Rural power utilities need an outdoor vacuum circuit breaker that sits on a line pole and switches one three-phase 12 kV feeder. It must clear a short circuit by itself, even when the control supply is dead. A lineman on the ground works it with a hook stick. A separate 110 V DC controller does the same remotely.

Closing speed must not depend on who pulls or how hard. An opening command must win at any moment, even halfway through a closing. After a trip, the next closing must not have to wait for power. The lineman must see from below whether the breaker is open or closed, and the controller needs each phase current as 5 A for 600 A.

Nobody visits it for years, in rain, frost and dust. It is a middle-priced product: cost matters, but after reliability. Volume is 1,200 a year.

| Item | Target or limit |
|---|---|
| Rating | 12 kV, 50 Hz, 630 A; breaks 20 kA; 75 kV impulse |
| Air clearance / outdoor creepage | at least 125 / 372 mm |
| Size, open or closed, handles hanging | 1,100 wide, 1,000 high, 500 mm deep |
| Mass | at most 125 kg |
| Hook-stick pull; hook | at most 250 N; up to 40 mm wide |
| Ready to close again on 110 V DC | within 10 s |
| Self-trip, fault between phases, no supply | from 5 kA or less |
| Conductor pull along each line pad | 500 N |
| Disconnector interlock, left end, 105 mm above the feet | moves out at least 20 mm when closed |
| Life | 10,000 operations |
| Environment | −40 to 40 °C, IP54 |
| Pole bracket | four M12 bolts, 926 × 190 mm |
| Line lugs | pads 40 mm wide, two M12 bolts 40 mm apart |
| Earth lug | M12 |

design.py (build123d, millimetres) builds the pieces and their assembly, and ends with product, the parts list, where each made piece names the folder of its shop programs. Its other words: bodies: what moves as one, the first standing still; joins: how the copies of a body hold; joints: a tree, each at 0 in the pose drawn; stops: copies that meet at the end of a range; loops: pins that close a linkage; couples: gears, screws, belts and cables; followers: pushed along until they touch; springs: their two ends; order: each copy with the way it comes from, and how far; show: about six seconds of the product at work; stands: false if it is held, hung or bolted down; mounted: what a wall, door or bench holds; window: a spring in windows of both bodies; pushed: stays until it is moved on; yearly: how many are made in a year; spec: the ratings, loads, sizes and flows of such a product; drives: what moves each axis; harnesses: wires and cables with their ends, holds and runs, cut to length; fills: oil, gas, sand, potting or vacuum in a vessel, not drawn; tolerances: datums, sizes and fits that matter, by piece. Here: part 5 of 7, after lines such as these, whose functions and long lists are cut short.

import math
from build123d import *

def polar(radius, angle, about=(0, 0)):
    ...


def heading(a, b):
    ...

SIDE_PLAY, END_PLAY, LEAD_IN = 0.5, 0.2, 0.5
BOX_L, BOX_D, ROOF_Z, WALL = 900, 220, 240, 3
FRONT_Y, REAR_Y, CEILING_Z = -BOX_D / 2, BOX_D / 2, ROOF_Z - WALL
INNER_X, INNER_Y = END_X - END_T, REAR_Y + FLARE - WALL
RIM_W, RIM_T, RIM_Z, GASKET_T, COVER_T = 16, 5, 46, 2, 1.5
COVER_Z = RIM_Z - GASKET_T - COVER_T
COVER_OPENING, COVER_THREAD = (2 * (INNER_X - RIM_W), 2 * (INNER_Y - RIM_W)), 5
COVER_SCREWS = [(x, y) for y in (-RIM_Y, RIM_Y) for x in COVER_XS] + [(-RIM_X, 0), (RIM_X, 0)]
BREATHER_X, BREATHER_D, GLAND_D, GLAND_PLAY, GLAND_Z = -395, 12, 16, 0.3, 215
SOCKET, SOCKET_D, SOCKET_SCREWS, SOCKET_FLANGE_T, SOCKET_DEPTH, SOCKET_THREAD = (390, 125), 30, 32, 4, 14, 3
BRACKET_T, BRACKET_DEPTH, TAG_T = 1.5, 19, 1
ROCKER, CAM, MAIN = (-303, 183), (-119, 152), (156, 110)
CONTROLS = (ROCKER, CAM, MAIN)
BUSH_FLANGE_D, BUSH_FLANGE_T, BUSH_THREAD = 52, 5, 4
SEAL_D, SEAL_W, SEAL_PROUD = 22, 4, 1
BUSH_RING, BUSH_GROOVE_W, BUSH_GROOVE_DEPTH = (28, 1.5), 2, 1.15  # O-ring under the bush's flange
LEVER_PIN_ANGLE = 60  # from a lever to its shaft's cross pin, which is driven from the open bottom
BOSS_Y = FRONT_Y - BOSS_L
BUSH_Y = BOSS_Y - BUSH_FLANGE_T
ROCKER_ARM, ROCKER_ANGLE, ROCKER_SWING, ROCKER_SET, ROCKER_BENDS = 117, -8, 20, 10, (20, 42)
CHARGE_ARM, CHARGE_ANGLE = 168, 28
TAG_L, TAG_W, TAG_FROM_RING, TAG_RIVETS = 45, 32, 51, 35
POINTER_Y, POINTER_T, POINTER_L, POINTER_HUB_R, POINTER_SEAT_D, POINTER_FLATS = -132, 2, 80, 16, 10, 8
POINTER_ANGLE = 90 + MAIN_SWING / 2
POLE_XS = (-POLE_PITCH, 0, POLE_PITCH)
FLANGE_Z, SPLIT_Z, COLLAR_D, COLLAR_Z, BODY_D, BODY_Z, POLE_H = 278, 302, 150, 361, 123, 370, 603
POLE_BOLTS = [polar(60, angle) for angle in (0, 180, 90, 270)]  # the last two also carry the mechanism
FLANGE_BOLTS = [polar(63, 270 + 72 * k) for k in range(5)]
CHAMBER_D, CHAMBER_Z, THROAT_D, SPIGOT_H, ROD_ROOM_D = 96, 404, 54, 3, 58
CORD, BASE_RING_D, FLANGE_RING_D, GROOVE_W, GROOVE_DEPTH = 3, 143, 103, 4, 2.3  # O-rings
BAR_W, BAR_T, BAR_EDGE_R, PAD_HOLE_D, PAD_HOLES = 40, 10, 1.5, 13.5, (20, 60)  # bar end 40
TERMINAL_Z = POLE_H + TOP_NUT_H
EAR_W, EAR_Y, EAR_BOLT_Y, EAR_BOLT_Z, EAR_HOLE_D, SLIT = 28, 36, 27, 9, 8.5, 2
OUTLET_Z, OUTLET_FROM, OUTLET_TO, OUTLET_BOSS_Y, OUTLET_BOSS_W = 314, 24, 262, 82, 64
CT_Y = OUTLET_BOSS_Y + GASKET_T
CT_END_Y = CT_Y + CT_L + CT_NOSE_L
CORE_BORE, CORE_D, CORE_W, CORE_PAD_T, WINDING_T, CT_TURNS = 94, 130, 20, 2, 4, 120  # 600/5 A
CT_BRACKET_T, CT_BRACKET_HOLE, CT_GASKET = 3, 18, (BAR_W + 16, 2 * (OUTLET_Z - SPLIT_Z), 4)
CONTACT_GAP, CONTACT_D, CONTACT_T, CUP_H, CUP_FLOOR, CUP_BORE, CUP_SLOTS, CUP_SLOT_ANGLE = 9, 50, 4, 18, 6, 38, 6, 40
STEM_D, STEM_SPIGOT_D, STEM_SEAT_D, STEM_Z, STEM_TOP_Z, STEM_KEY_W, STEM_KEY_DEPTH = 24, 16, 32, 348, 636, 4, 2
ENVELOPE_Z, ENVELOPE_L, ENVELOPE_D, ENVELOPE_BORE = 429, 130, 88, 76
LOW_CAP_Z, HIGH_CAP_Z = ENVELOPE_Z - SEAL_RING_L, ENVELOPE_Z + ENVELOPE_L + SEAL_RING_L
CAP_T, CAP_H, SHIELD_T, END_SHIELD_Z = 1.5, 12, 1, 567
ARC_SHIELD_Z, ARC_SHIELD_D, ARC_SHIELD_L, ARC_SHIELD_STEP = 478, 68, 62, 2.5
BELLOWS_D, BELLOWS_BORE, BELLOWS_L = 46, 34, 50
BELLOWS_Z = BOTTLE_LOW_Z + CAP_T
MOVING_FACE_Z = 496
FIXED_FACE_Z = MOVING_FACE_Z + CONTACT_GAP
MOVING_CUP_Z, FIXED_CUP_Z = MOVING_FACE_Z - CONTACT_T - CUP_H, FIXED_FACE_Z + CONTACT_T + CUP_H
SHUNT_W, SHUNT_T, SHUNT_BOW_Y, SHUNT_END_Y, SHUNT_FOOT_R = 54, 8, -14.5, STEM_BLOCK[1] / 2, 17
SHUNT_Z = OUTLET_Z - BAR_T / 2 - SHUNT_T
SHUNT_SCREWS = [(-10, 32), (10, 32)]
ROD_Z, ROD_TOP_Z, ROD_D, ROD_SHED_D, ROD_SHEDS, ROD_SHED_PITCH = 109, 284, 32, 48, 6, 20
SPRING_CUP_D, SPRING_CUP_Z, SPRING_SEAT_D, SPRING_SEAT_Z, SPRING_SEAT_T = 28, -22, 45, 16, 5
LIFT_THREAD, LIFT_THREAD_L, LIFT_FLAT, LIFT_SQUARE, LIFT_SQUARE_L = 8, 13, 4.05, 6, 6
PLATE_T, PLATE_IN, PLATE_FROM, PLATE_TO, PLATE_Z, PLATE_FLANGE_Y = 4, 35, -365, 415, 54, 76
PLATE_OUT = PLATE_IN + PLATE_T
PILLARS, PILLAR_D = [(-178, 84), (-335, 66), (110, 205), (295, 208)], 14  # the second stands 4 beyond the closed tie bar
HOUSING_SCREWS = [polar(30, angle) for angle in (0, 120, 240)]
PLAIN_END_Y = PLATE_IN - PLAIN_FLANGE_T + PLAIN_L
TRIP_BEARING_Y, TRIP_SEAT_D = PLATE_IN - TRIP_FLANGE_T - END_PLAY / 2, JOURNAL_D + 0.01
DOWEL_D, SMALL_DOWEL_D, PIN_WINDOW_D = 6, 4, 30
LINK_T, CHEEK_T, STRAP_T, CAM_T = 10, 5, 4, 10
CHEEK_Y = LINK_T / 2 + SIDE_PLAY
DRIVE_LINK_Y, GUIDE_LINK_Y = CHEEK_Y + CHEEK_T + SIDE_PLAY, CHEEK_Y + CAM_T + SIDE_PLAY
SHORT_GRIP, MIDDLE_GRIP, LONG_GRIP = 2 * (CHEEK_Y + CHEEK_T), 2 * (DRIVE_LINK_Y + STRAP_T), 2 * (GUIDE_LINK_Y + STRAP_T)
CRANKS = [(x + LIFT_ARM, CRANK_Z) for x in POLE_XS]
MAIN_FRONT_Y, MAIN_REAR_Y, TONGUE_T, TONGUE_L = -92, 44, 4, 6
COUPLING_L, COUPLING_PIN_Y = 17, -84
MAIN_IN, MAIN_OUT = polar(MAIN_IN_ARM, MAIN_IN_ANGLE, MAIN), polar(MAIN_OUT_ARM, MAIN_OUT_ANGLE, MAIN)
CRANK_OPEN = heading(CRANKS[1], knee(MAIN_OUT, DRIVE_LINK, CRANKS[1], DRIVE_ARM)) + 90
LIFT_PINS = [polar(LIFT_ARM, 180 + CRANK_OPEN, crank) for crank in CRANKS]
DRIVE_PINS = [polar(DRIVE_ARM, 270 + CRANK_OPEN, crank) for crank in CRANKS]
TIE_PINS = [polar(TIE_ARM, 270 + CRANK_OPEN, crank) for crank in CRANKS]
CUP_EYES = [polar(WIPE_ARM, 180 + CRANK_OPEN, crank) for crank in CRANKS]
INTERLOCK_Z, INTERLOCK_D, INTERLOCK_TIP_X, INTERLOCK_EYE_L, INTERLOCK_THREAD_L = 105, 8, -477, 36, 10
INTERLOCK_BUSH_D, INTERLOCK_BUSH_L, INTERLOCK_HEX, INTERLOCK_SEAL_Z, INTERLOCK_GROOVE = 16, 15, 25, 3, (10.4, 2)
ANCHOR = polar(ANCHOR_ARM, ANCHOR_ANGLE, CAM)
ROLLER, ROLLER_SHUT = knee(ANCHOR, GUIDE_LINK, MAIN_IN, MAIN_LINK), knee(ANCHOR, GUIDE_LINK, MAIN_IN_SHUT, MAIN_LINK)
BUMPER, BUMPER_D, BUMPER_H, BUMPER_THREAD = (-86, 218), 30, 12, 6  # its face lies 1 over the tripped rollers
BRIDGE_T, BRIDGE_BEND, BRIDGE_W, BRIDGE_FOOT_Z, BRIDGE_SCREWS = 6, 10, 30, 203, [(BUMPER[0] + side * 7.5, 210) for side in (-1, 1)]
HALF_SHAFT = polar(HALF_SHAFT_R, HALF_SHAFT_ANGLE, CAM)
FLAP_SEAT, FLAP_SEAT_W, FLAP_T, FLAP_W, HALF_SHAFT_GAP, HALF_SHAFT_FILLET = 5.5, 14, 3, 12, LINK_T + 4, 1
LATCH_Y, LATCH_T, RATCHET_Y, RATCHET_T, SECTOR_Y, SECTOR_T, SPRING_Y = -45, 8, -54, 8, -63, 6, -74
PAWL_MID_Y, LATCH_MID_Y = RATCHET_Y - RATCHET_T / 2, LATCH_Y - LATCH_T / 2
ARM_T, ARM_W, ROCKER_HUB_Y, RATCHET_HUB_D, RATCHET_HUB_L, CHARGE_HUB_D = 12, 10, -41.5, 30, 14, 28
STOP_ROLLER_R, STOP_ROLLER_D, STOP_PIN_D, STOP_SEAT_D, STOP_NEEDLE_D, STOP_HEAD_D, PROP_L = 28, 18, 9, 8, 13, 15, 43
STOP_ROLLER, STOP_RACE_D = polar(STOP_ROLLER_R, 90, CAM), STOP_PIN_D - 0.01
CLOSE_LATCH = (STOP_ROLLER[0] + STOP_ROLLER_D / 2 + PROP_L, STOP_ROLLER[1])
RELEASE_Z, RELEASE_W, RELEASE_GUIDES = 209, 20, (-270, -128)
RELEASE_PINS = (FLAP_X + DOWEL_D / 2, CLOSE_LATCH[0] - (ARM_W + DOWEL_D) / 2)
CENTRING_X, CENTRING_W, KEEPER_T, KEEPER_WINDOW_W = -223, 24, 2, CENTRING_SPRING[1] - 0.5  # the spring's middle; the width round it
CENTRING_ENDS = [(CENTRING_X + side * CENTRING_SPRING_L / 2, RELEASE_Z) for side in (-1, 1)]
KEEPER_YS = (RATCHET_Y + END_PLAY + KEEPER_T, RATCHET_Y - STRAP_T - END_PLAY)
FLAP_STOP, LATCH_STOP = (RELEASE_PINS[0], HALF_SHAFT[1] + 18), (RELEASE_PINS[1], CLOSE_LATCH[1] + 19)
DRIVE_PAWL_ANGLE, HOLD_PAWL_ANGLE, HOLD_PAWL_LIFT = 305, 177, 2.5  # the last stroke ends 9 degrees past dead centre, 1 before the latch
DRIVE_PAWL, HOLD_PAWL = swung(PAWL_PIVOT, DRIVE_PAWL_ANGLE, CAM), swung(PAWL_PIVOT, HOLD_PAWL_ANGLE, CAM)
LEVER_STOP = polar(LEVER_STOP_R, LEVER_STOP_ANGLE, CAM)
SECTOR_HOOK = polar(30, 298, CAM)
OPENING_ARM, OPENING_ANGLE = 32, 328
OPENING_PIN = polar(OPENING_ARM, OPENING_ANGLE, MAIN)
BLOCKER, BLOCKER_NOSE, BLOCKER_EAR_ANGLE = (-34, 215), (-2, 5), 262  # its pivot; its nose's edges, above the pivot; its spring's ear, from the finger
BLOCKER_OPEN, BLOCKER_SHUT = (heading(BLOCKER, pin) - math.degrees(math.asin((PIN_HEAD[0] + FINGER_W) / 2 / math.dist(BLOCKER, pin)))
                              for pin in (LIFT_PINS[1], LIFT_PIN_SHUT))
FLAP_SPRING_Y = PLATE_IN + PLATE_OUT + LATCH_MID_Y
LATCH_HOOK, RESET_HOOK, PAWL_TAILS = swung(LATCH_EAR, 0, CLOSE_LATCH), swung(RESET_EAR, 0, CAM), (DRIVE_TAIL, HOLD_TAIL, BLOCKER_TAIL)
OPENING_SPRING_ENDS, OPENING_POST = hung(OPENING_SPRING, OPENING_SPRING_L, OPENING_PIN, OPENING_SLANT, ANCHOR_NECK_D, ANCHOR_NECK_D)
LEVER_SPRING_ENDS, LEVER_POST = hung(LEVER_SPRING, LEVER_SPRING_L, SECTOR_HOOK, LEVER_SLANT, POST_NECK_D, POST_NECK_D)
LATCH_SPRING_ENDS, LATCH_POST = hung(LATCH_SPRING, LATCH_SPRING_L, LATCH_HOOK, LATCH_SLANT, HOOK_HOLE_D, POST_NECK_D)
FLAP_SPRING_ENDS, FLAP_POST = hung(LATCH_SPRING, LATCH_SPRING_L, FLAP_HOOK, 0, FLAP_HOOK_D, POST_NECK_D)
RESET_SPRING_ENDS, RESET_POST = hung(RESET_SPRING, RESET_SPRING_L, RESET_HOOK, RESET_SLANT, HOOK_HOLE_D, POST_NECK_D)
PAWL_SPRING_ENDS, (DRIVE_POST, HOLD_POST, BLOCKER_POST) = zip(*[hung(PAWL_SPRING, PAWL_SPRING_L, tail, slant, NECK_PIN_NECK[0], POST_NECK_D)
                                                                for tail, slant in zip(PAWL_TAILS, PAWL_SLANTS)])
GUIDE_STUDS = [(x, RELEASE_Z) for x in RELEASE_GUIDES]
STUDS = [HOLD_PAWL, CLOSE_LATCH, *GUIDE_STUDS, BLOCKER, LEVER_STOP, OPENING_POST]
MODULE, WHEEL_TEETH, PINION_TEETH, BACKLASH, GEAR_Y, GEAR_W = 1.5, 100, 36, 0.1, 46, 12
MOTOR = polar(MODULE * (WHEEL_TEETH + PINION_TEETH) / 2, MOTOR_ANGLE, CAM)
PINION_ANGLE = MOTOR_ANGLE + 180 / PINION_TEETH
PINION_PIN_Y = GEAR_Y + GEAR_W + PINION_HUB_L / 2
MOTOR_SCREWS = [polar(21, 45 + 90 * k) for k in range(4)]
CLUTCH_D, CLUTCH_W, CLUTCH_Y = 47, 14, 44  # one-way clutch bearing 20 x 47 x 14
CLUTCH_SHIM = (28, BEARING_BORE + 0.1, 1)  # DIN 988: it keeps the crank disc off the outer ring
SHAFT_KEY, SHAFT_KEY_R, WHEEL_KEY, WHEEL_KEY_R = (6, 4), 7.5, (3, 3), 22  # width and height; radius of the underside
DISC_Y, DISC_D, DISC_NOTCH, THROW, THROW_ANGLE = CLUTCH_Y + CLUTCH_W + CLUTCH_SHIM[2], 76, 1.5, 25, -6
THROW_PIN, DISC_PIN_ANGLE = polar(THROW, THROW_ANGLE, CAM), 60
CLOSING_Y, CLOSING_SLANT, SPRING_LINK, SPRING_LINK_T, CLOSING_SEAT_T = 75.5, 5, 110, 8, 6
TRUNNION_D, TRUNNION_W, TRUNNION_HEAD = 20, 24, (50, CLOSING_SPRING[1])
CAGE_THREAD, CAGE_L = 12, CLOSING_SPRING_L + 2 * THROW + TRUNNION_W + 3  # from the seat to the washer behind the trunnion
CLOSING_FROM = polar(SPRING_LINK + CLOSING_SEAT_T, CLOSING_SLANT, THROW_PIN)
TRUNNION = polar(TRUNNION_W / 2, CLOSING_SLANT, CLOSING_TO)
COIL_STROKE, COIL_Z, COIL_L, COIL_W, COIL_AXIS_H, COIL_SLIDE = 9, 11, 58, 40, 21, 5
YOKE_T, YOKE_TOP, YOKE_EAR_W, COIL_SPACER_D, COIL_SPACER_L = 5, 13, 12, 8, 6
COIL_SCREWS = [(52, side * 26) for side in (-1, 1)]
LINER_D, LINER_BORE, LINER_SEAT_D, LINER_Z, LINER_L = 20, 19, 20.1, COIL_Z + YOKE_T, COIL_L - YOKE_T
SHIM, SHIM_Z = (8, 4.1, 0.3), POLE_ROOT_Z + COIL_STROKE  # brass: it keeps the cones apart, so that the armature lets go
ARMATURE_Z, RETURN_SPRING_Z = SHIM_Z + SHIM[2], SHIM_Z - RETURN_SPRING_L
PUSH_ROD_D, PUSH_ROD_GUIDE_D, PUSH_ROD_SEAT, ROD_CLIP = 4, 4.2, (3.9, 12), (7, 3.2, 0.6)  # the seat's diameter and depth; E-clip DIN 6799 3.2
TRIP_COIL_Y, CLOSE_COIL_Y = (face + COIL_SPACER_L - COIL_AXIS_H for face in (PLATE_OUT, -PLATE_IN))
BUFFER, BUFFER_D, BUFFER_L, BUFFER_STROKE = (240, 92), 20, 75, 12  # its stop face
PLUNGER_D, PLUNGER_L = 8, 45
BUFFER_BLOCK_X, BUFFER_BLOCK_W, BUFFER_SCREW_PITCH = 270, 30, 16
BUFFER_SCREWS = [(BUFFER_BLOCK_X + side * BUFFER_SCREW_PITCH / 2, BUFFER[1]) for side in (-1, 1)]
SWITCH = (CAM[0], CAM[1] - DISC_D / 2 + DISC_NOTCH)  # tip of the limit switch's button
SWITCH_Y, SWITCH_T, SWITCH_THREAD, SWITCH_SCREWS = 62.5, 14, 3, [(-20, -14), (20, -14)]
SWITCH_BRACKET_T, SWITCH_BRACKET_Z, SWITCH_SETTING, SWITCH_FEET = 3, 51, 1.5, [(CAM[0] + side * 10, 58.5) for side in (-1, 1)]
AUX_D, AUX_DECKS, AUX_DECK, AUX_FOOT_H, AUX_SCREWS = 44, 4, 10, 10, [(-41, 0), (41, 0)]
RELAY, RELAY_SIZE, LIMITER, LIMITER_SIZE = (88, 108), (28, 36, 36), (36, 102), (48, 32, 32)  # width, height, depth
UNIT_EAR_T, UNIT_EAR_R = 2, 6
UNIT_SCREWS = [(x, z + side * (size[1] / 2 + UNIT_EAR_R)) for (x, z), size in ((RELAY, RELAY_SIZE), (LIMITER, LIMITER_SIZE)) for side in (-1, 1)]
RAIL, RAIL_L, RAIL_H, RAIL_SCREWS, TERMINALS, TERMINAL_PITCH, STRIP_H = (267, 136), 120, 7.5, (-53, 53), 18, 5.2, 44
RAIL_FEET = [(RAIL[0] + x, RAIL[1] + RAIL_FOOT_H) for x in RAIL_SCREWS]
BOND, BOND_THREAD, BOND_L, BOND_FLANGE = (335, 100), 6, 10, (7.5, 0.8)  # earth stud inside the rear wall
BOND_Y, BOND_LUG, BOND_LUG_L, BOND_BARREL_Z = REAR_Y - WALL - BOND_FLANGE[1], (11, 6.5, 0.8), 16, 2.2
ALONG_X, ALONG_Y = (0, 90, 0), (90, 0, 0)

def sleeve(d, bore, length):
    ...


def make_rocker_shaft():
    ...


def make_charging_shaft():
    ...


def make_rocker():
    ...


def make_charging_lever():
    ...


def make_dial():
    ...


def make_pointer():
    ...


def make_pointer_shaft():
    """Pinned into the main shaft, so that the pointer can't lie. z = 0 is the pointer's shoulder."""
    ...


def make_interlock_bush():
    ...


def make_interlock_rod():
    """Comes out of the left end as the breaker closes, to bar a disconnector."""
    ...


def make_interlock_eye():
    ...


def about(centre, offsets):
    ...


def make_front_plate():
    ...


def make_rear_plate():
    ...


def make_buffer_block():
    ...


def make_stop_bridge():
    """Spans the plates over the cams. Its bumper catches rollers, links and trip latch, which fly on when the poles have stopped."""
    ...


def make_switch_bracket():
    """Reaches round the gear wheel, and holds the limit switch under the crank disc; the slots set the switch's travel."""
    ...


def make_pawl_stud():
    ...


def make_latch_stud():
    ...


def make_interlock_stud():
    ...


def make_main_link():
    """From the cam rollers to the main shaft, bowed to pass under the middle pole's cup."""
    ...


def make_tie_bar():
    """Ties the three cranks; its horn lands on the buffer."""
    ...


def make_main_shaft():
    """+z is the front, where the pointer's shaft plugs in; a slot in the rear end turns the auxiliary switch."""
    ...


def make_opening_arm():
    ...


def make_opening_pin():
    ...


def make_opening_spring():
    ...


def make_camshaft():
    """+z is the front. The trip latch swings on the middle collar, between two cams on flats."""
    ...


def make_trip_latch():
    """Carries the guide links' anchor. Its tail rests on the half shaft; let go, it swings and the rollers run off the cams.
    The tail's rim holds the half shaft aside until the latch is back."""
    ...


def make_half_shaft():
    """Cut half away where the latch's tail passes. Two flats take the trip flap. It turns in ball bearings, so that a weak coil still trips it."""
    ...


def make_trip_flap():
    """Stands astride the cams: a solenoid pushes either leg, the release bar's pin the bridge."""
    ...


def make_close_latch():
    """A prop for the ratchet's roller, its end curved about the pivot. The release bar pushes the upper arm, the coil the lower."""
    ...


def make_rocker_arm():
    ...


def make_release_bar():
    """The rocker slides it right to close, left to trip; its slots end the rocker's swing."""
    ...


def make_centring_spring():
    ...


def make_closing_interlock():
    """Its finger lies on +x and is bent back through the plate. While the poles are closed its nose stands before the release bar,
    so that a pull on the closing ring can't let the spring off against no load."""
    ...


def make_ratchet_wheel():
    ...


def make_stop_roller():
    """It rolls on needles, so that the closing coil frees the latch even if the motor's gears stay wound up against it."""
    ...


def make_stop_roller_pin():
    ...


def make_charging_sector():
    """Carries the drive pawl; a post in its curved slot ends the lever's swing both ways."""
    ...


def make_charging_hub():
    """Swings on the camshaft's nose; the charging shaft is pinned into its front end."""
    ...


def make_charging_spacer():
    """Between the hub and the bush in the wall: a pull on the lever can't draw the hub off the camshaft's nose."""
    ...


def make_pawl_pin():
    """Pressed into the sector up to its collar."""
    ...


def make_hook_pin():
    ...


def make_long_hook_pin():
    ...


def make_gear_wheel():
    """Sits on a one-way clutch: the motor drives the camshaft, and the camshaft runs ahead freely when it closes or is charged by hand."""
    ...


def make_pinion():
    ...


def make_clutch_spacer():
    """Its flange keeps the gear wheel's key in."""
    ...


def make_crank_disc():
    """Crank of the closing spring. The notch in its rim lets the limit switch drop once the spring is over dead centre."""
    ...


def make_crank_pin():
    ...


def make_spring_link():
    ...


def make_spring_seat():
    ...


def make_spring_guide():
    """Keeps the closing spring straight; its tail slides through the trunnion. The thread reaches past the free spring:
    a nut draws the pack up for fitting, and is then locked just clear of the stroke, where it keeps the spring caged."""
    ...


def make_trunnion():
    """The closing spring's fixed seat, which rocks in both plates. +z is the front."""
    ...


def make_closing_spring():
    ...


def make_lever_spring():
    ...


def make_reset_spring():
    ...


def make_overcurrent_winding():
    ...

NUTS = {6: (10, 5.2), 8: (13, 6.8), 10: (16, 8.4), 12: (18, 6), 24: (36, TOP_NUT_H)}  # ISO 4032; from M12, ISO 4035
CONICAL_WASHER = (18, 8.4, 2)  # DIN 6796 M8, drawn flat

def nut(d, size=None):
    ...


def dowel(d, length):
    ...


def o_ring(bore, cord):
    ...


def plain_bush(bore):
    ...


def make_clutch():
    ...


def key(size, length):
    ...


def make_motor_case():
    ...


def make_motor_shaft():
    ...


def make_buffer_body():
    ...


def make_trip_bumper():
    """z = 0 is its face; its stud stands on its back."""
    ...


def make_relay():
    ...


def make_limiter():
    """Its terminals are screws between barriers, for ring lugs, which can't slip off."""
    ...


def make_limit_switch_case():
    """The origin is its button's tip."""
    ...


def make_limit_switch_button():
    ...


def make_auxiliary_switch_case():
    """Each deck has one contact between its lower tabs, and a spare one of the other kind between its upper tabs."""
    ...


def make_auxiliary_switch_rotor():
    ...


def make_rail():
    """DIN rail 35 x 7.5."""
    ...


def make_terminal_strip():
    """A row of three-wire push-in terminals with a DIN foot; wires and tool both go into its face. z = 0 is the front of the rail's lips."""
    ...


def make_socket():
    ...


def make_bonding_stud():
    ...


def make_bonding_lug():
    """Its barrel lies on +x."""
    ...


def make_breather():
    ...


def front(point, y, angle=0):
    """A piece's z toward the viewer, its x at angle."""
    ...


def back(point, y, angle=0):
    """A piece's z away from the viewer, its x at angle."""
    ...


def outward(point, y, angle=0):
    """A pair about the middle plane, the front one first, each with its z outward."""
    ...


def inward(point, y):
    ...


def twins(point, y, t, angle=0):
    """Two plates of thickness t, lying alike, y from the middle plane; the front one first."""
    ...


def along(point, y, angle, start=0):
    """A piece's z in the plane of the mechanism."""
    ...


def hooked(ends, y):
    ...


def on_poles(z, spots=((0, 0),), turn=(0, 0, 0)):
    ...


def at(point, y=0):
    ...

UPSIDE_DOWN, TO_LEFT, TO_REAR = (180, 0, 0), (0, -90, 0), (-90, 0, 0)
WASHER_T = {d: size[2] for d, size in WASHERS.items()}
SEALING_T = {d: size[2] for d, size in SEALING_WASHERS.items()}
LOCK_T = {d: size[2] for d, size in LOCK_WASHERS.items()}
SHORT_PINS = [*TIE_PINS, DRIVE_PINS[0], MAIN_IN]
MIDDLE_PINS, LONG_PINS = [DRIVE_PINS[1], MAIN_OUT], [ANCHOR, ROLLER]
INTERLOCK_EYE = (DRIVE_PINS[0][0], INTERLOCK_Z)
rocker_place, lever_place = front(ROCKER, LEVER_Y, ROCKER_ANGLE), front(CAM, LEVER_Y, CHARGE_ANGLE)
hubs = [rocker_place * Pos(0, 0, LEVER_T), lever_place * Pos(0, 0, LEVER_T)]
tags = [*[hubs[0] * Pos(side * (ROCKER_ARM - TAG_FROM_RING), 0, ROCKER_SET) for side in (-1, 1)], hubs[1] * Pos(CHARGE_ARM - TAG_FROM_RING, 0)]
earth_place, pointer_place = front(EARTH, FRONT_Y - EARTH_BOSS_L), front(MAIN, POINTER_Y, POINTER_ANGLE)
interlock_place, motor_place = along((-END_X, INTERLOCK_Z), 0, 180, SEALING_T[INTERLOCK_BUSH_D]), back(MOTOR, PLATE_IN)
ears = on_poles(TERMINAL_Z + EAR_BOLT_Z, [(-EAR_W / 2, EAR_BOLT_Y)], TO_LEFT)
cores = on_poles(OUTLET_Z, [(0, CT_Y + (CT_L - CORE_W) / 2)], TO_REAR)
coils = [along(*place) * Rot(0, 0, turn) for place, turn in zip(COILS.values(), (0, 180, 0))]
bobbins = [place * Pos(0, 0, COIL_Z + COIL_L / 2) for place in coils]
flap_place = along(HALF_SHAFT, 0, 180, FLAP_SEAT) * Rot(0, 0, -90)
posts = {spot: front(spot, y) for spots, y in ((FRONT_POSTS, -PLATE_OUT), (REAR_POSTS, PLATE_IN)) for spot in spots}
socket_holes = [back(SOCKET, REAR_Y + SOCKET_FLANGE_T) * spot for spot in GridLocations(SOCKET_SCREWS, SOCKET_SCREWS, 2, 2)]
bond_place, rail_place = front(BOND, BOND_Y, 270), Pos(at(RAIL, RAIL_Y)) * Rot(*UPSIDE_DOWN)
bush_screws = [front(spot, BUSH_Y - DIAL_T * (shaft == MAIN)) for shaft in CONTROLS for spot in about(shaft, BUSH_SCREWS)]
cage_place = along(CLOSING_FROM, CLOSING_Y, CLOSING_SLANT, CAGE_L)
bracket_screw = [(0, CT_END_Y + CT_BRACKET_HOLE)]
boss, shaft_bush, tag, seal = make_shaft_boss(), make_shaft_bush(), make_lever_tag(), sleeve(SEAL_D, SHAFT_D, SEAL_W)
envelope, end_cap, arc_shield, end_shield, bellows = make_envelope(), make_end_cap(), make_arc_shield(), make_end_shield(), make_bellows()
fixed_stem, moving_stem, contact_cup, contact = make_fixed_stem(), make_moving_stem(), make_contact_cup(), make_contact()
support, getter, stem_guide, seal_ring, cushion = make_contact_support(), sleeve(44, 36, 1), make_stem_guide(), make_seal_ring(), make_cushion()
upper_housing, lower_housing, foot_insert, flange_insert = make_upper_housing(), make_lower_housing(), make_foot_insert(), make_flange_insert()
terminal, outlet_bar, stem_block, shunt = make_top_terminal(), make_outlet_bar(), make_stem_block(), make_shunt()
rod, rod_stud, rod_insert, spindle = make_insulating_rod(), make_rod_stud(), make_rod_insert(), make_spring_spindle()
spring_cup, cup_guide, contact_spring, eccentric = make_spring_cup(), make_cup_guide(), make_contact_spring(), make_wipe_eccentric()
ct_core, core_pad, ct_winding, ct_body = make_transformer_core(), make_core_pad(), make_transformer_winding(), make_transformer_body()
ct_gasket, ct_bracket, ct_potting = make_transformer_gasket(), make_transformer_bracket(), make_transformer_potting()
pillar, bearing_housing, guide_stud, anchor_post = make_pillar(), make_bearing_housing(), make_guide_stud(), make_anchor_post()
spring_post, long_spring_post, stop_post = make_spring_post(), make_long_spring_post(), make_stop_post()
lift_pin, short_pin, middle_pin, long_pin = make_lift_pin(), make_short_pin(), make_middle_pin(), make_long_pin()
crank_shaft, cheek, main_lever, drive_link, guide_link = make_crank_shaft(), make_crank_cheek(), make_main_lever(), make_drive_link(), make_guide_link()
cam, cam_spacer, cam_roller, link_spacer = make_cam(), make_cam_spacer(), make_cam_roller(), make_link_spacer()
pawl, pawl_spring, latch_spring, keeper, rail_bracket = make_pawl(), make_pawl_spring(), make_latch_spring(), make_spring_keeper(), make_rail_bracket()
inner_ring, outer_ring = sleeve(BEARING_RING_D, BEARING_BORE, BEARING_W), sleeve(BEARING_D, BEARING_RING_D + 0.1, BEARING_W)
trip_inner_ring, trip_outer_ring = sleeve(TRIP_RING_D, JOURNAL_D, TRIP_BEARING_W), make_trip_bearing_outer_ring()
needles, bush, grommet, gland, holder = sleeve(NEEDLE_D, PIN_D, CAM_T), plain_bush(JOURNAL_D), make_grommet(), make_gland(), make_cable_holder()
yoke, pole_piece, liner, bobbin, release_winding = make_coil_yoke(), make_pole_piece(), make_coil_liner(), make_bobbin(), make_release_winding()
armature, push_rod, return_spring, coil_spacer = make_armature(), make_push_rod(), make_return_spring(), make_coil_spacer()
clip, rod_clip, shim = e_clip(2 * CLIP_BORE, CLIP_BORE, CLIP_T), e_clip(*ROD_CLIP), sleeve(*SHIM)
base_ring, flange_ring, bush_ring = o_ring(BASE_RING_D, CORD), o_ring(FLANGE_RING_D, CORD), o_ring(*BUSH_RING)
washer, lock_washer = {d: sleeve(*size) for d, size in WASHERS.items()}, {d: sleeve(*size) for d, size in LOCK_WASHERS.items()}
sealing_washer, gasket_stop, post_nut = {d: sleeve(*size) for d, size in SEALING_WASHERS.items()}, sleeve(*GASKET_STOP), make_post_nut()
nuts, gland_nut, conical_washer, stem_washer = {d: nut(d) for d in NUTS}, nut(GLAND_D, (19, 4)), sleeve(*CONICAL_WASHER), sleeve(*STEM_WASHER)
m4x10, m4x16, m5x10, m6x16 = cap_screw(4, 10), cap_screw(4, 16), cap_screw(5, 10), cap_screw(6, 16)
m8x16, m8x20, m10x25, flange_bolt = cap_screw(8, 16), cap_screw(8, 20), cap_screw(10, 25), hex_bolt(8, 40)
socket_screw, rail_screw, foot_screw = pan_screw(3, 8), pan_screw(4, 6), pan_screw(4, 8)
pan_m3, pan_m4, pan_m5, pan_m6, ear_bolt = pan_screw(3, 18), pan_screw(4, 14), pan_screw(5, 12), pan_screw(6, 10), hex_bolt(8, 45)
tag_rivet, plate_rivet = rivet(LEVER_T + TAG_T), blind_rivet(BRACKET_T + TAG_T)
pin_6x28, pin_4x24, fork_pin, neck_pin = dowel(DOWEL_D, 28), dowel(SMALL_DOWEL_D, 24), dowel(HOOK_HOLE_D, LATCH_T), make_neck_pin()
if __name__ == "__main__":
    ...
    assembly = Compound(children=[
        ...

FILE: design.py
        *[Pos(x, y, COVER_Z) * Rot(*UPSIDE_DOWN) * sealing_washer[COVER_THREAD] for x, y in COVER_SCREWS],  # Cover washer
        *[Pos(x, y, COVER_Z - SEALING_T[COVER_THREAD]) * Rot(*UPSIDE_DOWN) * m5x10 for x, y in COVER_SCREWS],  # Cover screw
        Pos(BREATHER_X, 0, COVER_Z) * Rot(*UPSIDE_DOWN) * make_breather(),  # Breather vent-1
        Pos(BREATHER_X, 0, COVER_Z + COVER_T) * nut(BREATHER_D, (17, 4)),  # Breather nut-1

        *[front(shaft, FRONT_Y) * boss for shaft in CONTROLS],  # Shaft boss
        *[front(shaft, BOSS_Y) * shaft_bush for shaft in CONTROLS],  # Shaft bush
        *[back(shaft, BUSH_Y - SEAL_PROUD) * seal for shaft in CONTROLS],  # Shaft seal
        *[front(shaft, BOSS_Y + BUSH_GROOVE_DEPTH / 2) * bush_ring for shaft in CONTROLS],  # Bush O-ring
        *[place * washer[BUSH_THREAD] for place in bush_screws],  # Bush washer
        *[place * Pos(0, 0, WASHER_T[BUSH_THREAD]) * pan_m4 for place in bush_screws],  # Bush screw
        rocker_place * make_rocker_shaft(),  # Rocker shaft-1
        rocker_place * make_rocker(),  # Rocker-1
        lever_place * make_charging_shaft(),  # Charging shaft-1
        lever_place * make_charging_lever(),  # Charging lever-1
        *[hub * washer[10] for hub in hubs],  # Lever washer
        *[hub * Pos(0, 0, WASHER_T[10]) * lock_washer[10] for hub in hubs],  # Lever lock washer
        *[hub * Pos(0, 0, WASHER_T[10] + LOCK_T[10]) * nuts[10] for hub in hubs],  # Lever nut
        tags[0] * tag,  # Open tag-1
        tags[1] * tag,  # Close tag-1
        tags[2] * tag,  # Charge tag-1
        *[place * Pos(side * TAG_RIVETS / 2, 0, TAG_T) * tag_rivet for place in tags for side in (-1, 1)],  # Tag rivet
        front(MAIN, BUSH_Y) * make_dial(),  # Dial-1
        pointer_place * make_pointer_shaft(),  # Pointer shaft-1
        pointer_place * make_pointer(),  # Pointer-1
        pointer_place * Pos(0, 0, POINTER_T) * washer[5],  # Pointer washer-1
        pointer_place * Pos(0, 0, POINTER_T + WASHER_T[5]) * pan_m5,  # Pointer screw-1
        interlock_place * make_interlock_bush(),  # Interlock bush-1
        interlock_place * Rot(*UPSIDE_DOWN) * sealing_washer[INTERLOCK_BUSH_D],  # Interlock washer-1
        interlock_place * Pos(0, 0, INTERLOCK_SEAL_Z) * o_ring(INTERLOCK_D, 1.5),  # Interlock O-ring-1
        along((-INNER_X, INTERLOCK_Z), 0, 0) * gland_nut,  # Interlock nut-1
        along(INTERLOCK_EYE, 0, 180, INTERLOCK_EYE_L) * make_interlock_rod(),  # Interlock rod-1
        front(INTERLOCK_EYE, 0) * make_interlock_eye(),  # Interlock eye-1

        *[place * upper_housing for place in on_poles(0)],  # Upper housing
        *[place * lower_housing for place in on_poles(0)],  # Lower housing
        *[place * foot_insert for place in on_poles(0, POLE_BOLTS)],  # Foot insert
        *[place * flange_insert for place in on_poles(SPLIT_Z, FLANGE_BOLTS)],  # Flange insert
        *[place * base_ring for place in on_poles(GROOVE_DEPTH / 2)],  # Base O-ring
        *[place * flange_ring for place in on_poles(SPLIT_Z - GROOVE_DEPTH / 2)],  # Flange O-ring
        *[place * washer[8] for place in on_poles(FLANGE_Z, FLANGE_BOLTS, UPSIDE_DOWN)],  # Flange washer
        *[place * flange_bolt for place in on_poles(FLANGE_Z - WASHER_T[8], FLANGE_BOLTS, UPSIDE_DOWN)],  # Flange screw
        *[place * washer[10] for place in on_poles(-WALL, POLE_BOLTS[:2], UPSIDE_DOWN)],  # Pole washer
        *[place * washer[10] for place in on_poles(-WALL - PLATE_T, POLE_BOLTS[2:], UPSIDE_DOWN)],  # Pole washer
        *[place * m10x25 for place in on_poles(-WALL - WASHER_T[10], POLE_BOLTS[:2], UPSIDE_DOWN)],  # Pole bolt
        *[place * m10x25 for place in on_poles(-WALL - PLATE_T - WASHER_T[10], POLE_BOLTS[2:], UPSIDE_DOWN)],  # Pole bolt
        *[place * nuts[24] for place in on_poles(POLE_H, turn=(0, 0, 40))],  # Stud nut
        *[place * terminal for place in on_poles(TERMINAL_Z)],  # Top terminal
        *[ear * Pos(0, 0, -EAR_W) * Rot(*UPSIDE_DOWN) * ear_bolt for ear in ears],  # Terminal bolt
        *[ear * washer[8] for ear in ears],  # Terminal washer
        *[ear * Pos(0, 0, WASHER_T[8]) * lock_washer[8] for ear in ears],  # Terminal lock washer
        *[ear * Pos(0, 0, WASHER_T[8] + LOCK_T[8]) * nuts[8] for ear in ears],  # Terminal nut
        *[place * outlet_bar for place in on_poles(OUTLET_Z)],  # Outlet bar

        *[place * envelope for place in on_poles(ENVELOPE_Z)],  # Envelope
        *[place * seal_ring for place in on_poles(LOW_CAP_Z) + on_poles(HIGH_CAP_Z, turn=UPSIDE_DOWN)],  # Seal ring
        *[place * end_cap for place in on_poles(LOW_CAP_Z, turn=UPSIDE_DOWN) + on_poles(HIGH_CAP_Z)],  # End cap
        *[place * cushion for place in on_poles(0)],  # Cushion
        *[place * arc_shield for place in on_poles(ARC_SHIELD_Z)],  # Arc shield
        *[place * end_shield for place in on_poles(BELLOWS_Z + BELLOWS_L) + on_poles(END_SHIELD_Z)],  # End shield
        *[place * getter for place in on_poles(END_SHIELD_Z + SHIELD_T)],  # Getter
        *[place * bellows for place in on_poles(BELLOWS_Z)],  # Bellows

        *[place * fixed_stem for place in on_poles(FIXED_CUP_Z)],  # Fixed stem
        *[place * moving_stem for place in on_poles(STEM_Z)],  # Moving stem
        *[place * contact_cup for place in on_poles(MOVING_CUP_Z) + on_poles(FIXED_CUP_Z, turn=UPSIDE_DOWN)],  # Contact cup
        *[place * support for place in on_poles(MOVING_CUP_Z + CUP_FLOOR) + on_poles(FIXED_FACE_Z + CONTACT_T)],  # Contact support
        *[place * contact for place in on_poles(MOVING_FACE_Z - CONTACT_T) + on_poles(FIXED_FACE_Z + CONTACT_T, turn=UPSIDE_DOWN)],  # Contact
        *[place * stem_guide for place in on_poles(CHAMBER_Z)],  # Stem guide
        *[place * stem_block for place in on_poles(STEM_Z)],  # Stem block
        *[place * stem_washer for place in on_poles(STEM_Z - SHUNT_T, turn=UPSIDE_DOWN)],  # Stem washer
        *[place * shunt for place in on_poles(SHUNT_Z)],  # Shunt
        *[place * conical_washer for place in on_poles(SHUNT_Z, SHUNT_SCREWS, UPSIDE_DOWN)],  # Shunt washer
        *[place * m8x20 for place in on_poles(SHUNT_Z - CONICAL_WASHER[2], SHUNT_SCREWS, UPSIDE_DOWN)],  # Shunt screw
        *[place * rod for place in on_poles(ROD_Z)],  # Insulating rod
        *[place * rod_stud for place in on_poles(ROD_TOP_Z)],  # Rod stud
        *[place * rod_insert for place in on_poles(ROD_Z)],  # Rod insert
        *[place * nuts[12] for place in on_poles(ROD_Z, turn=UPSIDE_DOWN)],  # Spindle nut
        *[place * spindle for place in on_poles(0)],  # Spring spindle
        *[place * contact_spring for place in on_poles(SPRING_SEAT_Z)],  # Contact spring
        *[place * spring_cup for place in on_poles(0)],  # Spring cup
        *[place * pin_6x28 for place in on_poles(0, [(0, SPRING_CUP_D / 2)], ALONG_Y)],  # Wipe pin
        *[place * cup_guide for place in on_poles(0)],  # Cup guide

        *[place * ct_body for place in on_poles(OUTLET_Z, [(0, CT_Y)], TO_REAR)],  # Transformer body
        *[place * ct_potting for place in on_poles(OUTLET_Z, [(0, CT_Y)], TO_REAR)],  # Transformer potting
        *[place * ct_core for place in cores],  # Transformer core
        *[place * Pos(0, 0, z) * core_pad for place in cores for z in (-CORE_PAD_T, CORE_W)],  # Core pad
        *[place * ct_winding for place in cores],  # Transformer winding
        *[place * ct_gasket for place in on_poles(OUTLET_Z, [(0, OUTLET_BOSS_Y)], TO_REAR)],  # Transformer gasket
        *[place * ct_bracket for place in on_poles(OUTLET_Z + BAR_T / 2, [(0, CT_END_Y)])],  # Transformer bracket
        *[place * lock_washer[8] for place in on_poles(OUTLET_Z + BAR_T / 2 + CT_BRACKET_T, bracket_screw)],  # Transformer lock washer
        *[place * m8x16 for place in on_poles(OUTLET_Z + BAR_T / 2 + CT_BRACKET_T + LOCK_T[8], bracket_screw)],  # Transformer screw

        Location() * make_front_plate(),  # Front plate-1
        Location() * make_rear_plate(),  # Rear plate-1
        *[front(spot, 0) * pillar for spot in PILLARS],  # Pillar
        front((BUFFER_BLOCK_X, BUFFER[1]), 0) * make_buffer_block(),  # Buffer block-1
        *[front(spot, -PLATE_OUT) * m6x16 for spot in PILLARS + BUFFER_SCREWS],  # Chassis screw
        *[back(spot, PLATE_OUT) * m6x16 for spot in PILLARS + BUFFER_SCREWS],  # Chassis screw
        Pos(BUMPER[0], 0) * make_stop_bridge(),  # Stop bridge-1
        Pos(at(BUMPER)) * make_trip_bumper(),  # Trip bumper-1
        *[place * pan_m6 for spot in BRIDGE_SCREWS for place in outward(spot, PLATE_OUT)],  # Bridge screw
        *[place * bearing_housing for shaft in (CAM, MAIN) for place in inward(shaft, PLATE_IN)],  # Bearing housing
        *[front(spot, -PLATE_OUT) * pan_m5 for shaft in (CAM, MAIN) for spot in about(shaft, HOUSING_SCREWS)],  # Housing screw
        *[back(spot, PLATE_OUT) * pan_m5 for shaft in (CAM, MAIN) for spot in about(shaft, HOUSING_SCREWS)],  # Housing screw
        *[place * inner_ring for shaft in (CAM, MAIN) for place in inward(shaft, PLATE_IN)],  # Bearing inner ring
        *[place * outer_ring for shaft in (CAM, MAIN) for place in inward(shaft, PLATE_IN)],  # Bearing outer ring
        *[place * trip_inner_ring for place in outward(HALF_SHAFT, TRIP_BEARING_Y)],  # Trip bearing inner ring
        *[place * trip_outer_ring for place in outward(HALF_SHAFT, TRIP_BEARING_Y)],  # Trip bearing outer ring
        *[front(spot, -PLATE_IN) * bush for spot in (*CRANKS, ROCKER, TRUNNION)],  # Plain bush
        *[back(spot, PLATE_IN) * bush for spot in CRANKS],  # Plain bush
        back(TRUNNION, PLATE_IN) * plain_bush(TRUNNION_D),  # Trunnion bush-1
        front(HOLD_PAWL, -PLATE_OUT) * make_pawl_stud(),  # Pawl stud-1
        front(CLOSE_LATCH, -PLATE_OUT) * make_latch_stud(),  # Latch stud-1
        *[front(spot, -PLATE_OUT) * guide_stud for spot in GUIDE_STUDS],  # Guide stud
        front(BLOCKER, -PLATE_OUT) * make_interlock_stud(),  # Interlock stud-1
        *[front(spot, -PLATE_OUT) * anchor_post for spot in (LEVER_STOP, OPENING_POST)],  # Anchor post
        *[back(spot, -PLATE_IN) * post_nut for spot in STUDS],  # Post nut
        *[posts[spot] * spring_post for spot in (HOLD_POST, BLOCKER_POST, LATCH_POST, FLAP_POST)],  # Spring post
        *[posts[spot] * long_spring_post for spot in (LEVER_POST, RESET_POST)],  # Long spring post
        *[posts[spot] * stop_post for spot in (LATCH_STOP, FLAP_STOP)],  # Stop post

        *[front(crank, 0) * crank_shaft for crank in CRANKS],  # Crank shaft
        *[place * cheek for crank in CRANKS for place in twins(crank, CHEEK_Y, CHEEK_T, CRANK_OPEN)],  # Crank cheek
        front(TIE_PINS[1], LINK_T / 2) * make_tie_bar(),  # Tie bar-1
        front(MAIN, 0) * make_main_shaft(),  # Main shaft-1
        *[place * main_lever for place in twins(MAIN, CHEEK_Y, CHEEK_T)],  # Main lever
        *[place * drive_link for place in twins(MAIN_OUT, DRIVE_LINK_Y, STRAP_T, heading(MAIN_OUT, DRIVE_PINS[1]))],  # Drive link
        front(ROLLER, LINK_T / 2, heading(ROLLER, MAIN_IN)) * make_main_link(),  # Main link-1
        *[place * guide_link for place in twins(ANCHOR, GUIDE_LINK_Y, STRAP_T, heading(ANCHOR, ROLLER))],  # Guide link
        *[place * link_spacer for place in outward(ANCHOR, CHEEK_Y)],  # Link spacer
        *[place * cam_roller for place in outward(ROLLER, CHEEK_Y)],  # Cam roller
        *[place * needles for place in outward(ROLLER, CHEEK_Y)],  # Needle bearing
        *[back(spot, -SHORT_GRIP / 2, 180 + CRANK_OPEN) * lift_pin for spot in LIFT_PINS],  # Lift pin
        *[back(spot, 0, 180 + CRANK_OPEN) * eccentric for spot in CUP_EYES],  # Wipe eccentric
        *[back(spot, SHORT_GRIP / 2) * washer[LIFT_THREAD] for spot in LIFT_PINS],  # Lift washer
        *[back(spot, SHORT_GRIP / 2 + WASHER_T[LIFT_THREAD]) * post_nut for spot in LIFT_PINS],  # Lift nut
        *[back(spot, -SHORT_GRIP / 2) * short_pin for spot in SHORT_PINS],  # Short pin
        *[back(spot, -MIDDLE_GRIP / 2) * middle_pin for spot in MIDDLE_PINS],  # Middle pin
        *[back(spot, -LONG_GRIP / 2) * long_pin for spot in LONG_PINS],  # Long pin
        *[back(spot, SHORT_GRIP / 2 + END_PLAY, 90) * clip for spot in SHORT_PINS],  # Pin clip
        *[back(spot, MIDDLE_GRIP / 2 + END_PLAY, 90) * clip for spot in MIDDLE_PINS],  # Pin clip
        *[back(spot, LONG_GRIP / 2 + END_PLAY, 90) * clip for spot in LONG_PINS],  # Pin clip
        front(MAIN, LATCH_Y, OPENING_ANGLE) * make_opening_arm(),  # Opening arm-1
        front(OPENING_PIN, LATCH_Y) * make_opening_pin(),  # Opening pin-1
        along(MAIN, LATCH_Y - ARM_T / 2, OPENING_ANGLE + 90, -14) * pin_6x28,  # Cross pin-1
        along(MAIN, COUPLING_PIN_Y, POINTER_ANGLE, -10) * dowel(SMALL_DOWEL_D, 20),  # Pointer pin-1
        hooked(OPENING_SPRING_ENDS, SPRING_Y) * make_opening_spring(),  # Opening spring-1
        along(BUFFER, 0, 0) * make_buffer_body(),  # Buffer body-1
        along(BUFFER, 0, 0) * dowel(PLUNGER_D, PLUNGER_L),  # Buffer plunger-1
        along((BUFFER_BLOCK_X, BUFFER[1]), 0, 0, BUFFER_BLOCK_W / 2) * Rot(0, 0, 30) * nut(BUFFER_D, (24, 6)),  # Buffer nut-1

        front(CAM, 0) * make_camshaft(),  # Camshaft-1
        *[place * cam for place in twins(CAM, CHEEK_Y, CAM_T)],  # Cam
        *[place * cam_spacer for place in outward(CAM, CHEEK_Y + CAM_T)],  # Cam spacer
        front(CAM, LINK_T / 2) * make_trip_latch(),  # Trip latch-1
        hooked(RESET_SPRING_ENDS, 0) * make_reset_spring(),  # Reset spring-1
        front(HALF_SHAFT, 0) * make_half_shaft(),  # Half shaft-1
        flap_place * make_trip_flap(),  # Trip flap-1
        *[flap_place * Pos(side * TRIP_COIL_Y, 0, FLAP_T) * m4x10 for side in (-1, 1)],  # Flap screw
        front(CLOSE_LATCH, LATCH_Y) * make_close_latch(),  # Close latch-1
        *[front(spot, y) * fork_pin for spot, y in ((LATCH_HOOK, LATCH_Y), (RESET_HOOK, LATCH_T / 2))],  # Fork pin
        hooked(LATCH_SPRING_ENDS, LATCH_MID_Y) * latch_spring,  # Latch spring-1
        hooked(FLAP_SPRING_ENDS, FLAP_SPRING_Y) * latch_spring,  # Latch spring-2
        front(ROCKER, ROCKER_HUB_Y, 90) * make_rocker_arm(),  # Rocker arm-1
        along(ROCKER, ROCKER_HUB_Y - ARM_T / 2, ROCKER_ANGLE + LEVER_PIN_ANGLE, -12) * pin_4x24,  # Hub pin-1
        front((ROCKER[0], RELEASE_Z), ROCKER_HUB_Y) * dowel(DOWEL_D, 18),  # Rocker pin-1
        front((0, RELEASE_Z), RATCHET_Y) * make_release_bar(),  # Release bar-1
        *[front((0, RELEASE_Z), y) * keeper for y in KEEPER_YS],  # Spring keeper
        along(CENTRING_ENDS[0], RATCHET_Y - STRAP_T / 2, 0) * make_centring_spring(),  # Centring spring-1
        back((RELEASE_PINS[0], RELEASE_Z), RATCHET_Y - STRAP_T) * dowel(DOWEL_D, 35),  # Trip pin-1
        back((RELEASE_PINS[1], RELEASE_Z), RATCHET_Y - STRAP_T) * dowel(DOWEL_D, 12),  # Close pin-1
        front(BLOCKER, RATCHET_Y, BLOCKER_OPEN) * make_closing_interlock(),  # Closing interlock-1

        front(CAM, RATCHET_Y) * make_ratchet_wheel(),  # Ratchet wheel-1
        along(CAM, RATCHET_Y + RATCHET_HUB_L / 2, 0, -14) * pin_6x28,  # Cross pin-2
        front(STOP_ROLLER, RATCHET_Y) * make_stop_roller_pin(),  # Stop roller pin-1
        back(STOP_ROLLER, RATCHET_Y + END_PLAY) * make_stop_roller(),  # Stop roller-1
        back(STOP_ROLLER, RATCHET_Y + END_PLAY) * sleeve(STOP_NEEDLE_D, STOP_PIN_D, LATCH_T),  # Stop needle bearing-1
        front(DRIVE_PAWL, RATCHET_Y, DRIVE_PAWL_ANGLE) * pawl,  # Pawl-1
        front(HOLD_PAWL, RATCHET_Y, HOLD_PAWL_ANGLE + HOLD_PAWL_LIFT) * pawl,  # Pawl-2
        *[back(tail, LATCH_MID_Y) * neck_pin for tail in PAWL_TAILS],  # Neck pin
        *[hooked(ends, LATCH_MID_Y) * pawl_spring for ends in PAWL_SPRING_ENDS],  # Pawl spring
        front(CAM, SECTOR_Y) * make_charging_sector(),  # Charging sector-1
        front(CAM, SECTOR_Y, CHARGE_ANGLE + LEVER_PIN_ANGLE) * make_charging_hub(),  # Charging hub-1
        front(CAM, MAIN_FRONT_Y) * make_charging_spacer(),  # Charging spacer-1
        along(CAM, COUPLING_PIN_Y, CHARGE_ANGLE + LEVER_PIN_ANGLE, -14) * pin_6x28,  # Cross pin-3
        back(DRIVE_PAWL, SECTOR_Y) * make_pawl_pin(),  # Pawl pin-1
        back(DRIVE_POST, SECTOR_Y) * make_long_hook_pin(),  # Long hook pin-1
        front(SECTOR_HOOK, SECTOR_Y - SECTOR_T) * make_hook_pin(),  # Hook pin-1
        hooked(LEVER_SPRING_ENDS, SPRING_Y) * make_lever_spring(),  # Lever spring-1
        back(DRIVE_PAWL, RATCHET_Y + END_PLAY, 90) * clip,  # Stud clip-1
        front(HOLD_PAWL, RATCHET_Y - RATCHET_T - END_PLAY, 90) * clip,  # Stud clip-2
        front(CLOSE_LATCH, LATCH_Y - LATCH_T - END_PLAY, 270) * clip,  # Stud clip-3
        *[front(spot, KEEPER_YS[1] - KEEPER_T - END_PLAY) * clip for spot in GUIDE_STUDS],  # Stud clip
        front(BLOCKER, RATCHET_Y - STRAP_T - END_PLAY) * clip,  # Stud clip-6
        front(TRUNNION, -PLAIN_END_Y - END_PLAY, 90) * clip,  # Stud clip-7

        back(CAM, PLATE_IN) * make_clutch_spacer(),  # Clutch spacer-1
        back(CAM, CLUTCH_Y) * make_clutch(),  # One-way clutch-1
        back(CAM, CLUTCH_Y + CLUTCH_W) * sleeve(*CLUTCH_SHIM),  # Clutch shim-1
        back(polar(SHAFT_KEY_R, 0, CAM), CLUTCH_Y + CLUTCH_W / 2) * key(SHAFT_KEY, CLUTCH_W),  # Shaft key-1
        back(polar(WHEEL_KEY_R, 0, CAM), CLUTCH_Y + CLUTCH_W / 2) * key(WHEEL_KEY, CLUTCH_W),  # Wheel key-1
        back(CAM, GEAR_Y) * make_gear_wheel(),  # Gear wheel-1
        back(MOTOR, GEAR_Y, PINION_ANGLE) * make_pinion(),  # Pinion-1
        along(MOTOR, PINION_PIN_Y, PINION_ANGLE + 90, -12) * pin_4x24,  # Hub pin-2
        motor_place * make_motor_case(),  # Gear motor case-1
        back(MOTOR, PLATE_IN, PINION_ANGLE) * make_motor_shaft(),  # Gear motor shaft-1
        *[back(spot, PLATE_OUT) * pan_m5 for spot in about(MOTOR, MOTOR_SCREWS)],  # Motor screw
        front(CAM, DISC_Y + ARM_T) * make_crank_disc(),  # Crank disc-1
        along(CAM, DISC_Y + ARM_T / 2, THROW_ANGLE + DISC_PIN_ANGLE, -20) * dowel(DOWEL_D, 40),  # Disc pin-1
        back(THROW_PIN, DISC_Y + ARM_T) * make_crank_pin(),  # Crank pin-1
        back(THROW_PIN, CLOSING_Y + SPRING_LINK_T / 2 + END_PLAY, 90) * clip,  # Stud clip-8
        front(THROW_PIN, CLOSING_Y, CLOSING_SLANT) * make_spring_link(),  # Spring link-1
        along(THROW_PIN, CLOSING_Y, CLOSING_SLANT, SPRING_LINK) * make_spring_seat(),  # Spring seat-1
        along(CLOSING_FROM, CLOSING_Y, CLOSING_SLANT) * make_spring_guide(),  # Spring guide-1
        along(CLOSING_FROM, CLOSING_Y, CLOSING_SLANT) * make_closing_spring(),  # Closing spring-1
        front(TRUNNION, 0, CLOSING_SLANT) * make_trunnion(),  # Trunnion-1
        cage_place * washer[CAGE_THREAD],  # Cage washer-1
        *[cage_place * Pos(0, 0, WASHER_T[CAGE_THREAD] + k * NUTS[CAGE_THREAD][1]) * nuts[CAGE_THREAD] for k in range(2)],  # Cage nut

        *[place * yoke for place in coils],  # Coil yoke
        *[place * pole_piece for place in coils],  # Pole piece
        *[place * Pos(0, 0, LINER_Z) * liner for place in coils],  # Coil liner
        *[place * bobbin for place in bobbins],  # Bobbin
        *[place * release_winding for place in bobbins[:2]],  # Release winding
        bobbins[2] * make_overcurrent_winding(),  # Overcurrent winding-1
        *[place * armature for place in coils],  # Armature
        *[place * push_rod for place in coils],  # Push rod
        *[place * Pos(0, 0, SHIM_Z) * shim for place in coils],  # Residual shim
        *[place * Pos(0, 0, RETURN_SPRING_Z) * return_spring for place in coils],  # Return spring
        *[place * Pos(0, 0, COIL_Z - ROD_CLIP[2]) * rod_clip for place in coils],  # Rod clip
        *[place * front((x, z), COIL_AXIS_H) * coil_spacer for place in coils for z, x in COIL_SCREWS],  # Coil spacer
        *[place * back((x, z), COIL_AXIS_H + YOKE_T) * m4x16 for place in coils for z, x in COIL_SCREWS],  # Coil screw

        Pos(SWITCH[0], 0) * make_switch_bracket(),  # Switch bracket-1
        *[back(spot, PLATE_OUT + SWITCH_BRACKET_T) * foot_screw for spot in SWITCH_FEET],  # Bracket screw
        front(SWITCH, SWITCH_Y + SWITCH_T / 2) * make_limit_switch_case(),  # Limit switch-1
        along(SWITCH, SWITCH_Y + SWITCH_T / 2, 90) * make_limit_switch_button(),  # Limit switch button-1
        *[back(spot, SWITCH_Y + SWITCH_T) * lock_washer[SWITCH_THREAD] for spot in about(SWITCH, SWITCH_SCREWS)],  # Switch lock washer
        *[back(spot, SWITCH_Y + SWITCH_T + LOCK_T[SWITCH_THREAD]) * pan_m3 for spot in about(SWITCH, SWITCH_SCREWS)],  # Switch screw
        back(MAIN, PLATE_OUT) * make_auxiliary_switch_case(),  # Auxiliary switch-1
        back(MAIN, MAIN_REAR_Y) * make_auxiliary_switch_rotor(),  # Auxiliary switch rotor-1
        *[back(spot, PLATE_OUT + AUX_FOOT_H) * m4x16 for spot in about(MAIN, AUX_SCREWS)],  # Auxiliary screw
        back(RELAY, PLATE_OUT) * make_relay(),  # Anti-pump relay-1
        back(LIMITER, PLATE_OUT) * make_limiter(),  # Voltage limiter-1
        *[back(spot, PLATE_OUT + UNIT_EAR_T) * rail_screw for spot in UNIT_SCREWS],  # Relay screw
        *[Pos(x, 0, RAIL[1]) * rail_bracket for x, _ in RAIL_FEET],  # Rail bracket
        *[back(spot, PLATE_OUT + PLATE_T) * foot_screw for spot in RAIL_FEET],  # Bracket screw
        rail_place * make_rail(),  # DIN rail-1
        *[rail_place * Pos(x, 0, 1) * rail_screw for x in RAIL_SCREWS],  # Rail screw
        rail_place * Pos(0, 0, RAIL_H) * make_terminal_strip(),  # Terminal strip-1
        back(SOCKET, REAR_Y) * make_socket(),  # Control socket-1
        *[place * sealing_washer[SOCKET_THREAD] for place in socket_holes],  # Socket washer
        *[place * Pos(0, 0, SEALING_T[SOCKET_THREAD]) * socket_screw for place in socket_holes],  # Socket screw
        front(BOND, REAR_Y - WALL) * make_bonding_stud(),  # Bonding stud-1
        bond_place * make_bonding_lug(),  # Bonding lug-1
        bond_place * Pos(0, 0, BOND_LUG[2]) * lock_washer[BOND_THREAD],  # Bonding lock washer-1
        bond_place * Pos(0, 0, BOND_LUG[2] + LOCK_T[BOND_THREAD]) * nuts[BOND_THREAD],  # Bonding nut-1
        *[back((x, GLAND_Z), REAR_Y) * gland for x in POLE_XS],  # Cable gland
        *[front((x, GLAND_Z), REAR_Y - WALL) * gland_nut for x in POLE_XS],  # Gland nut
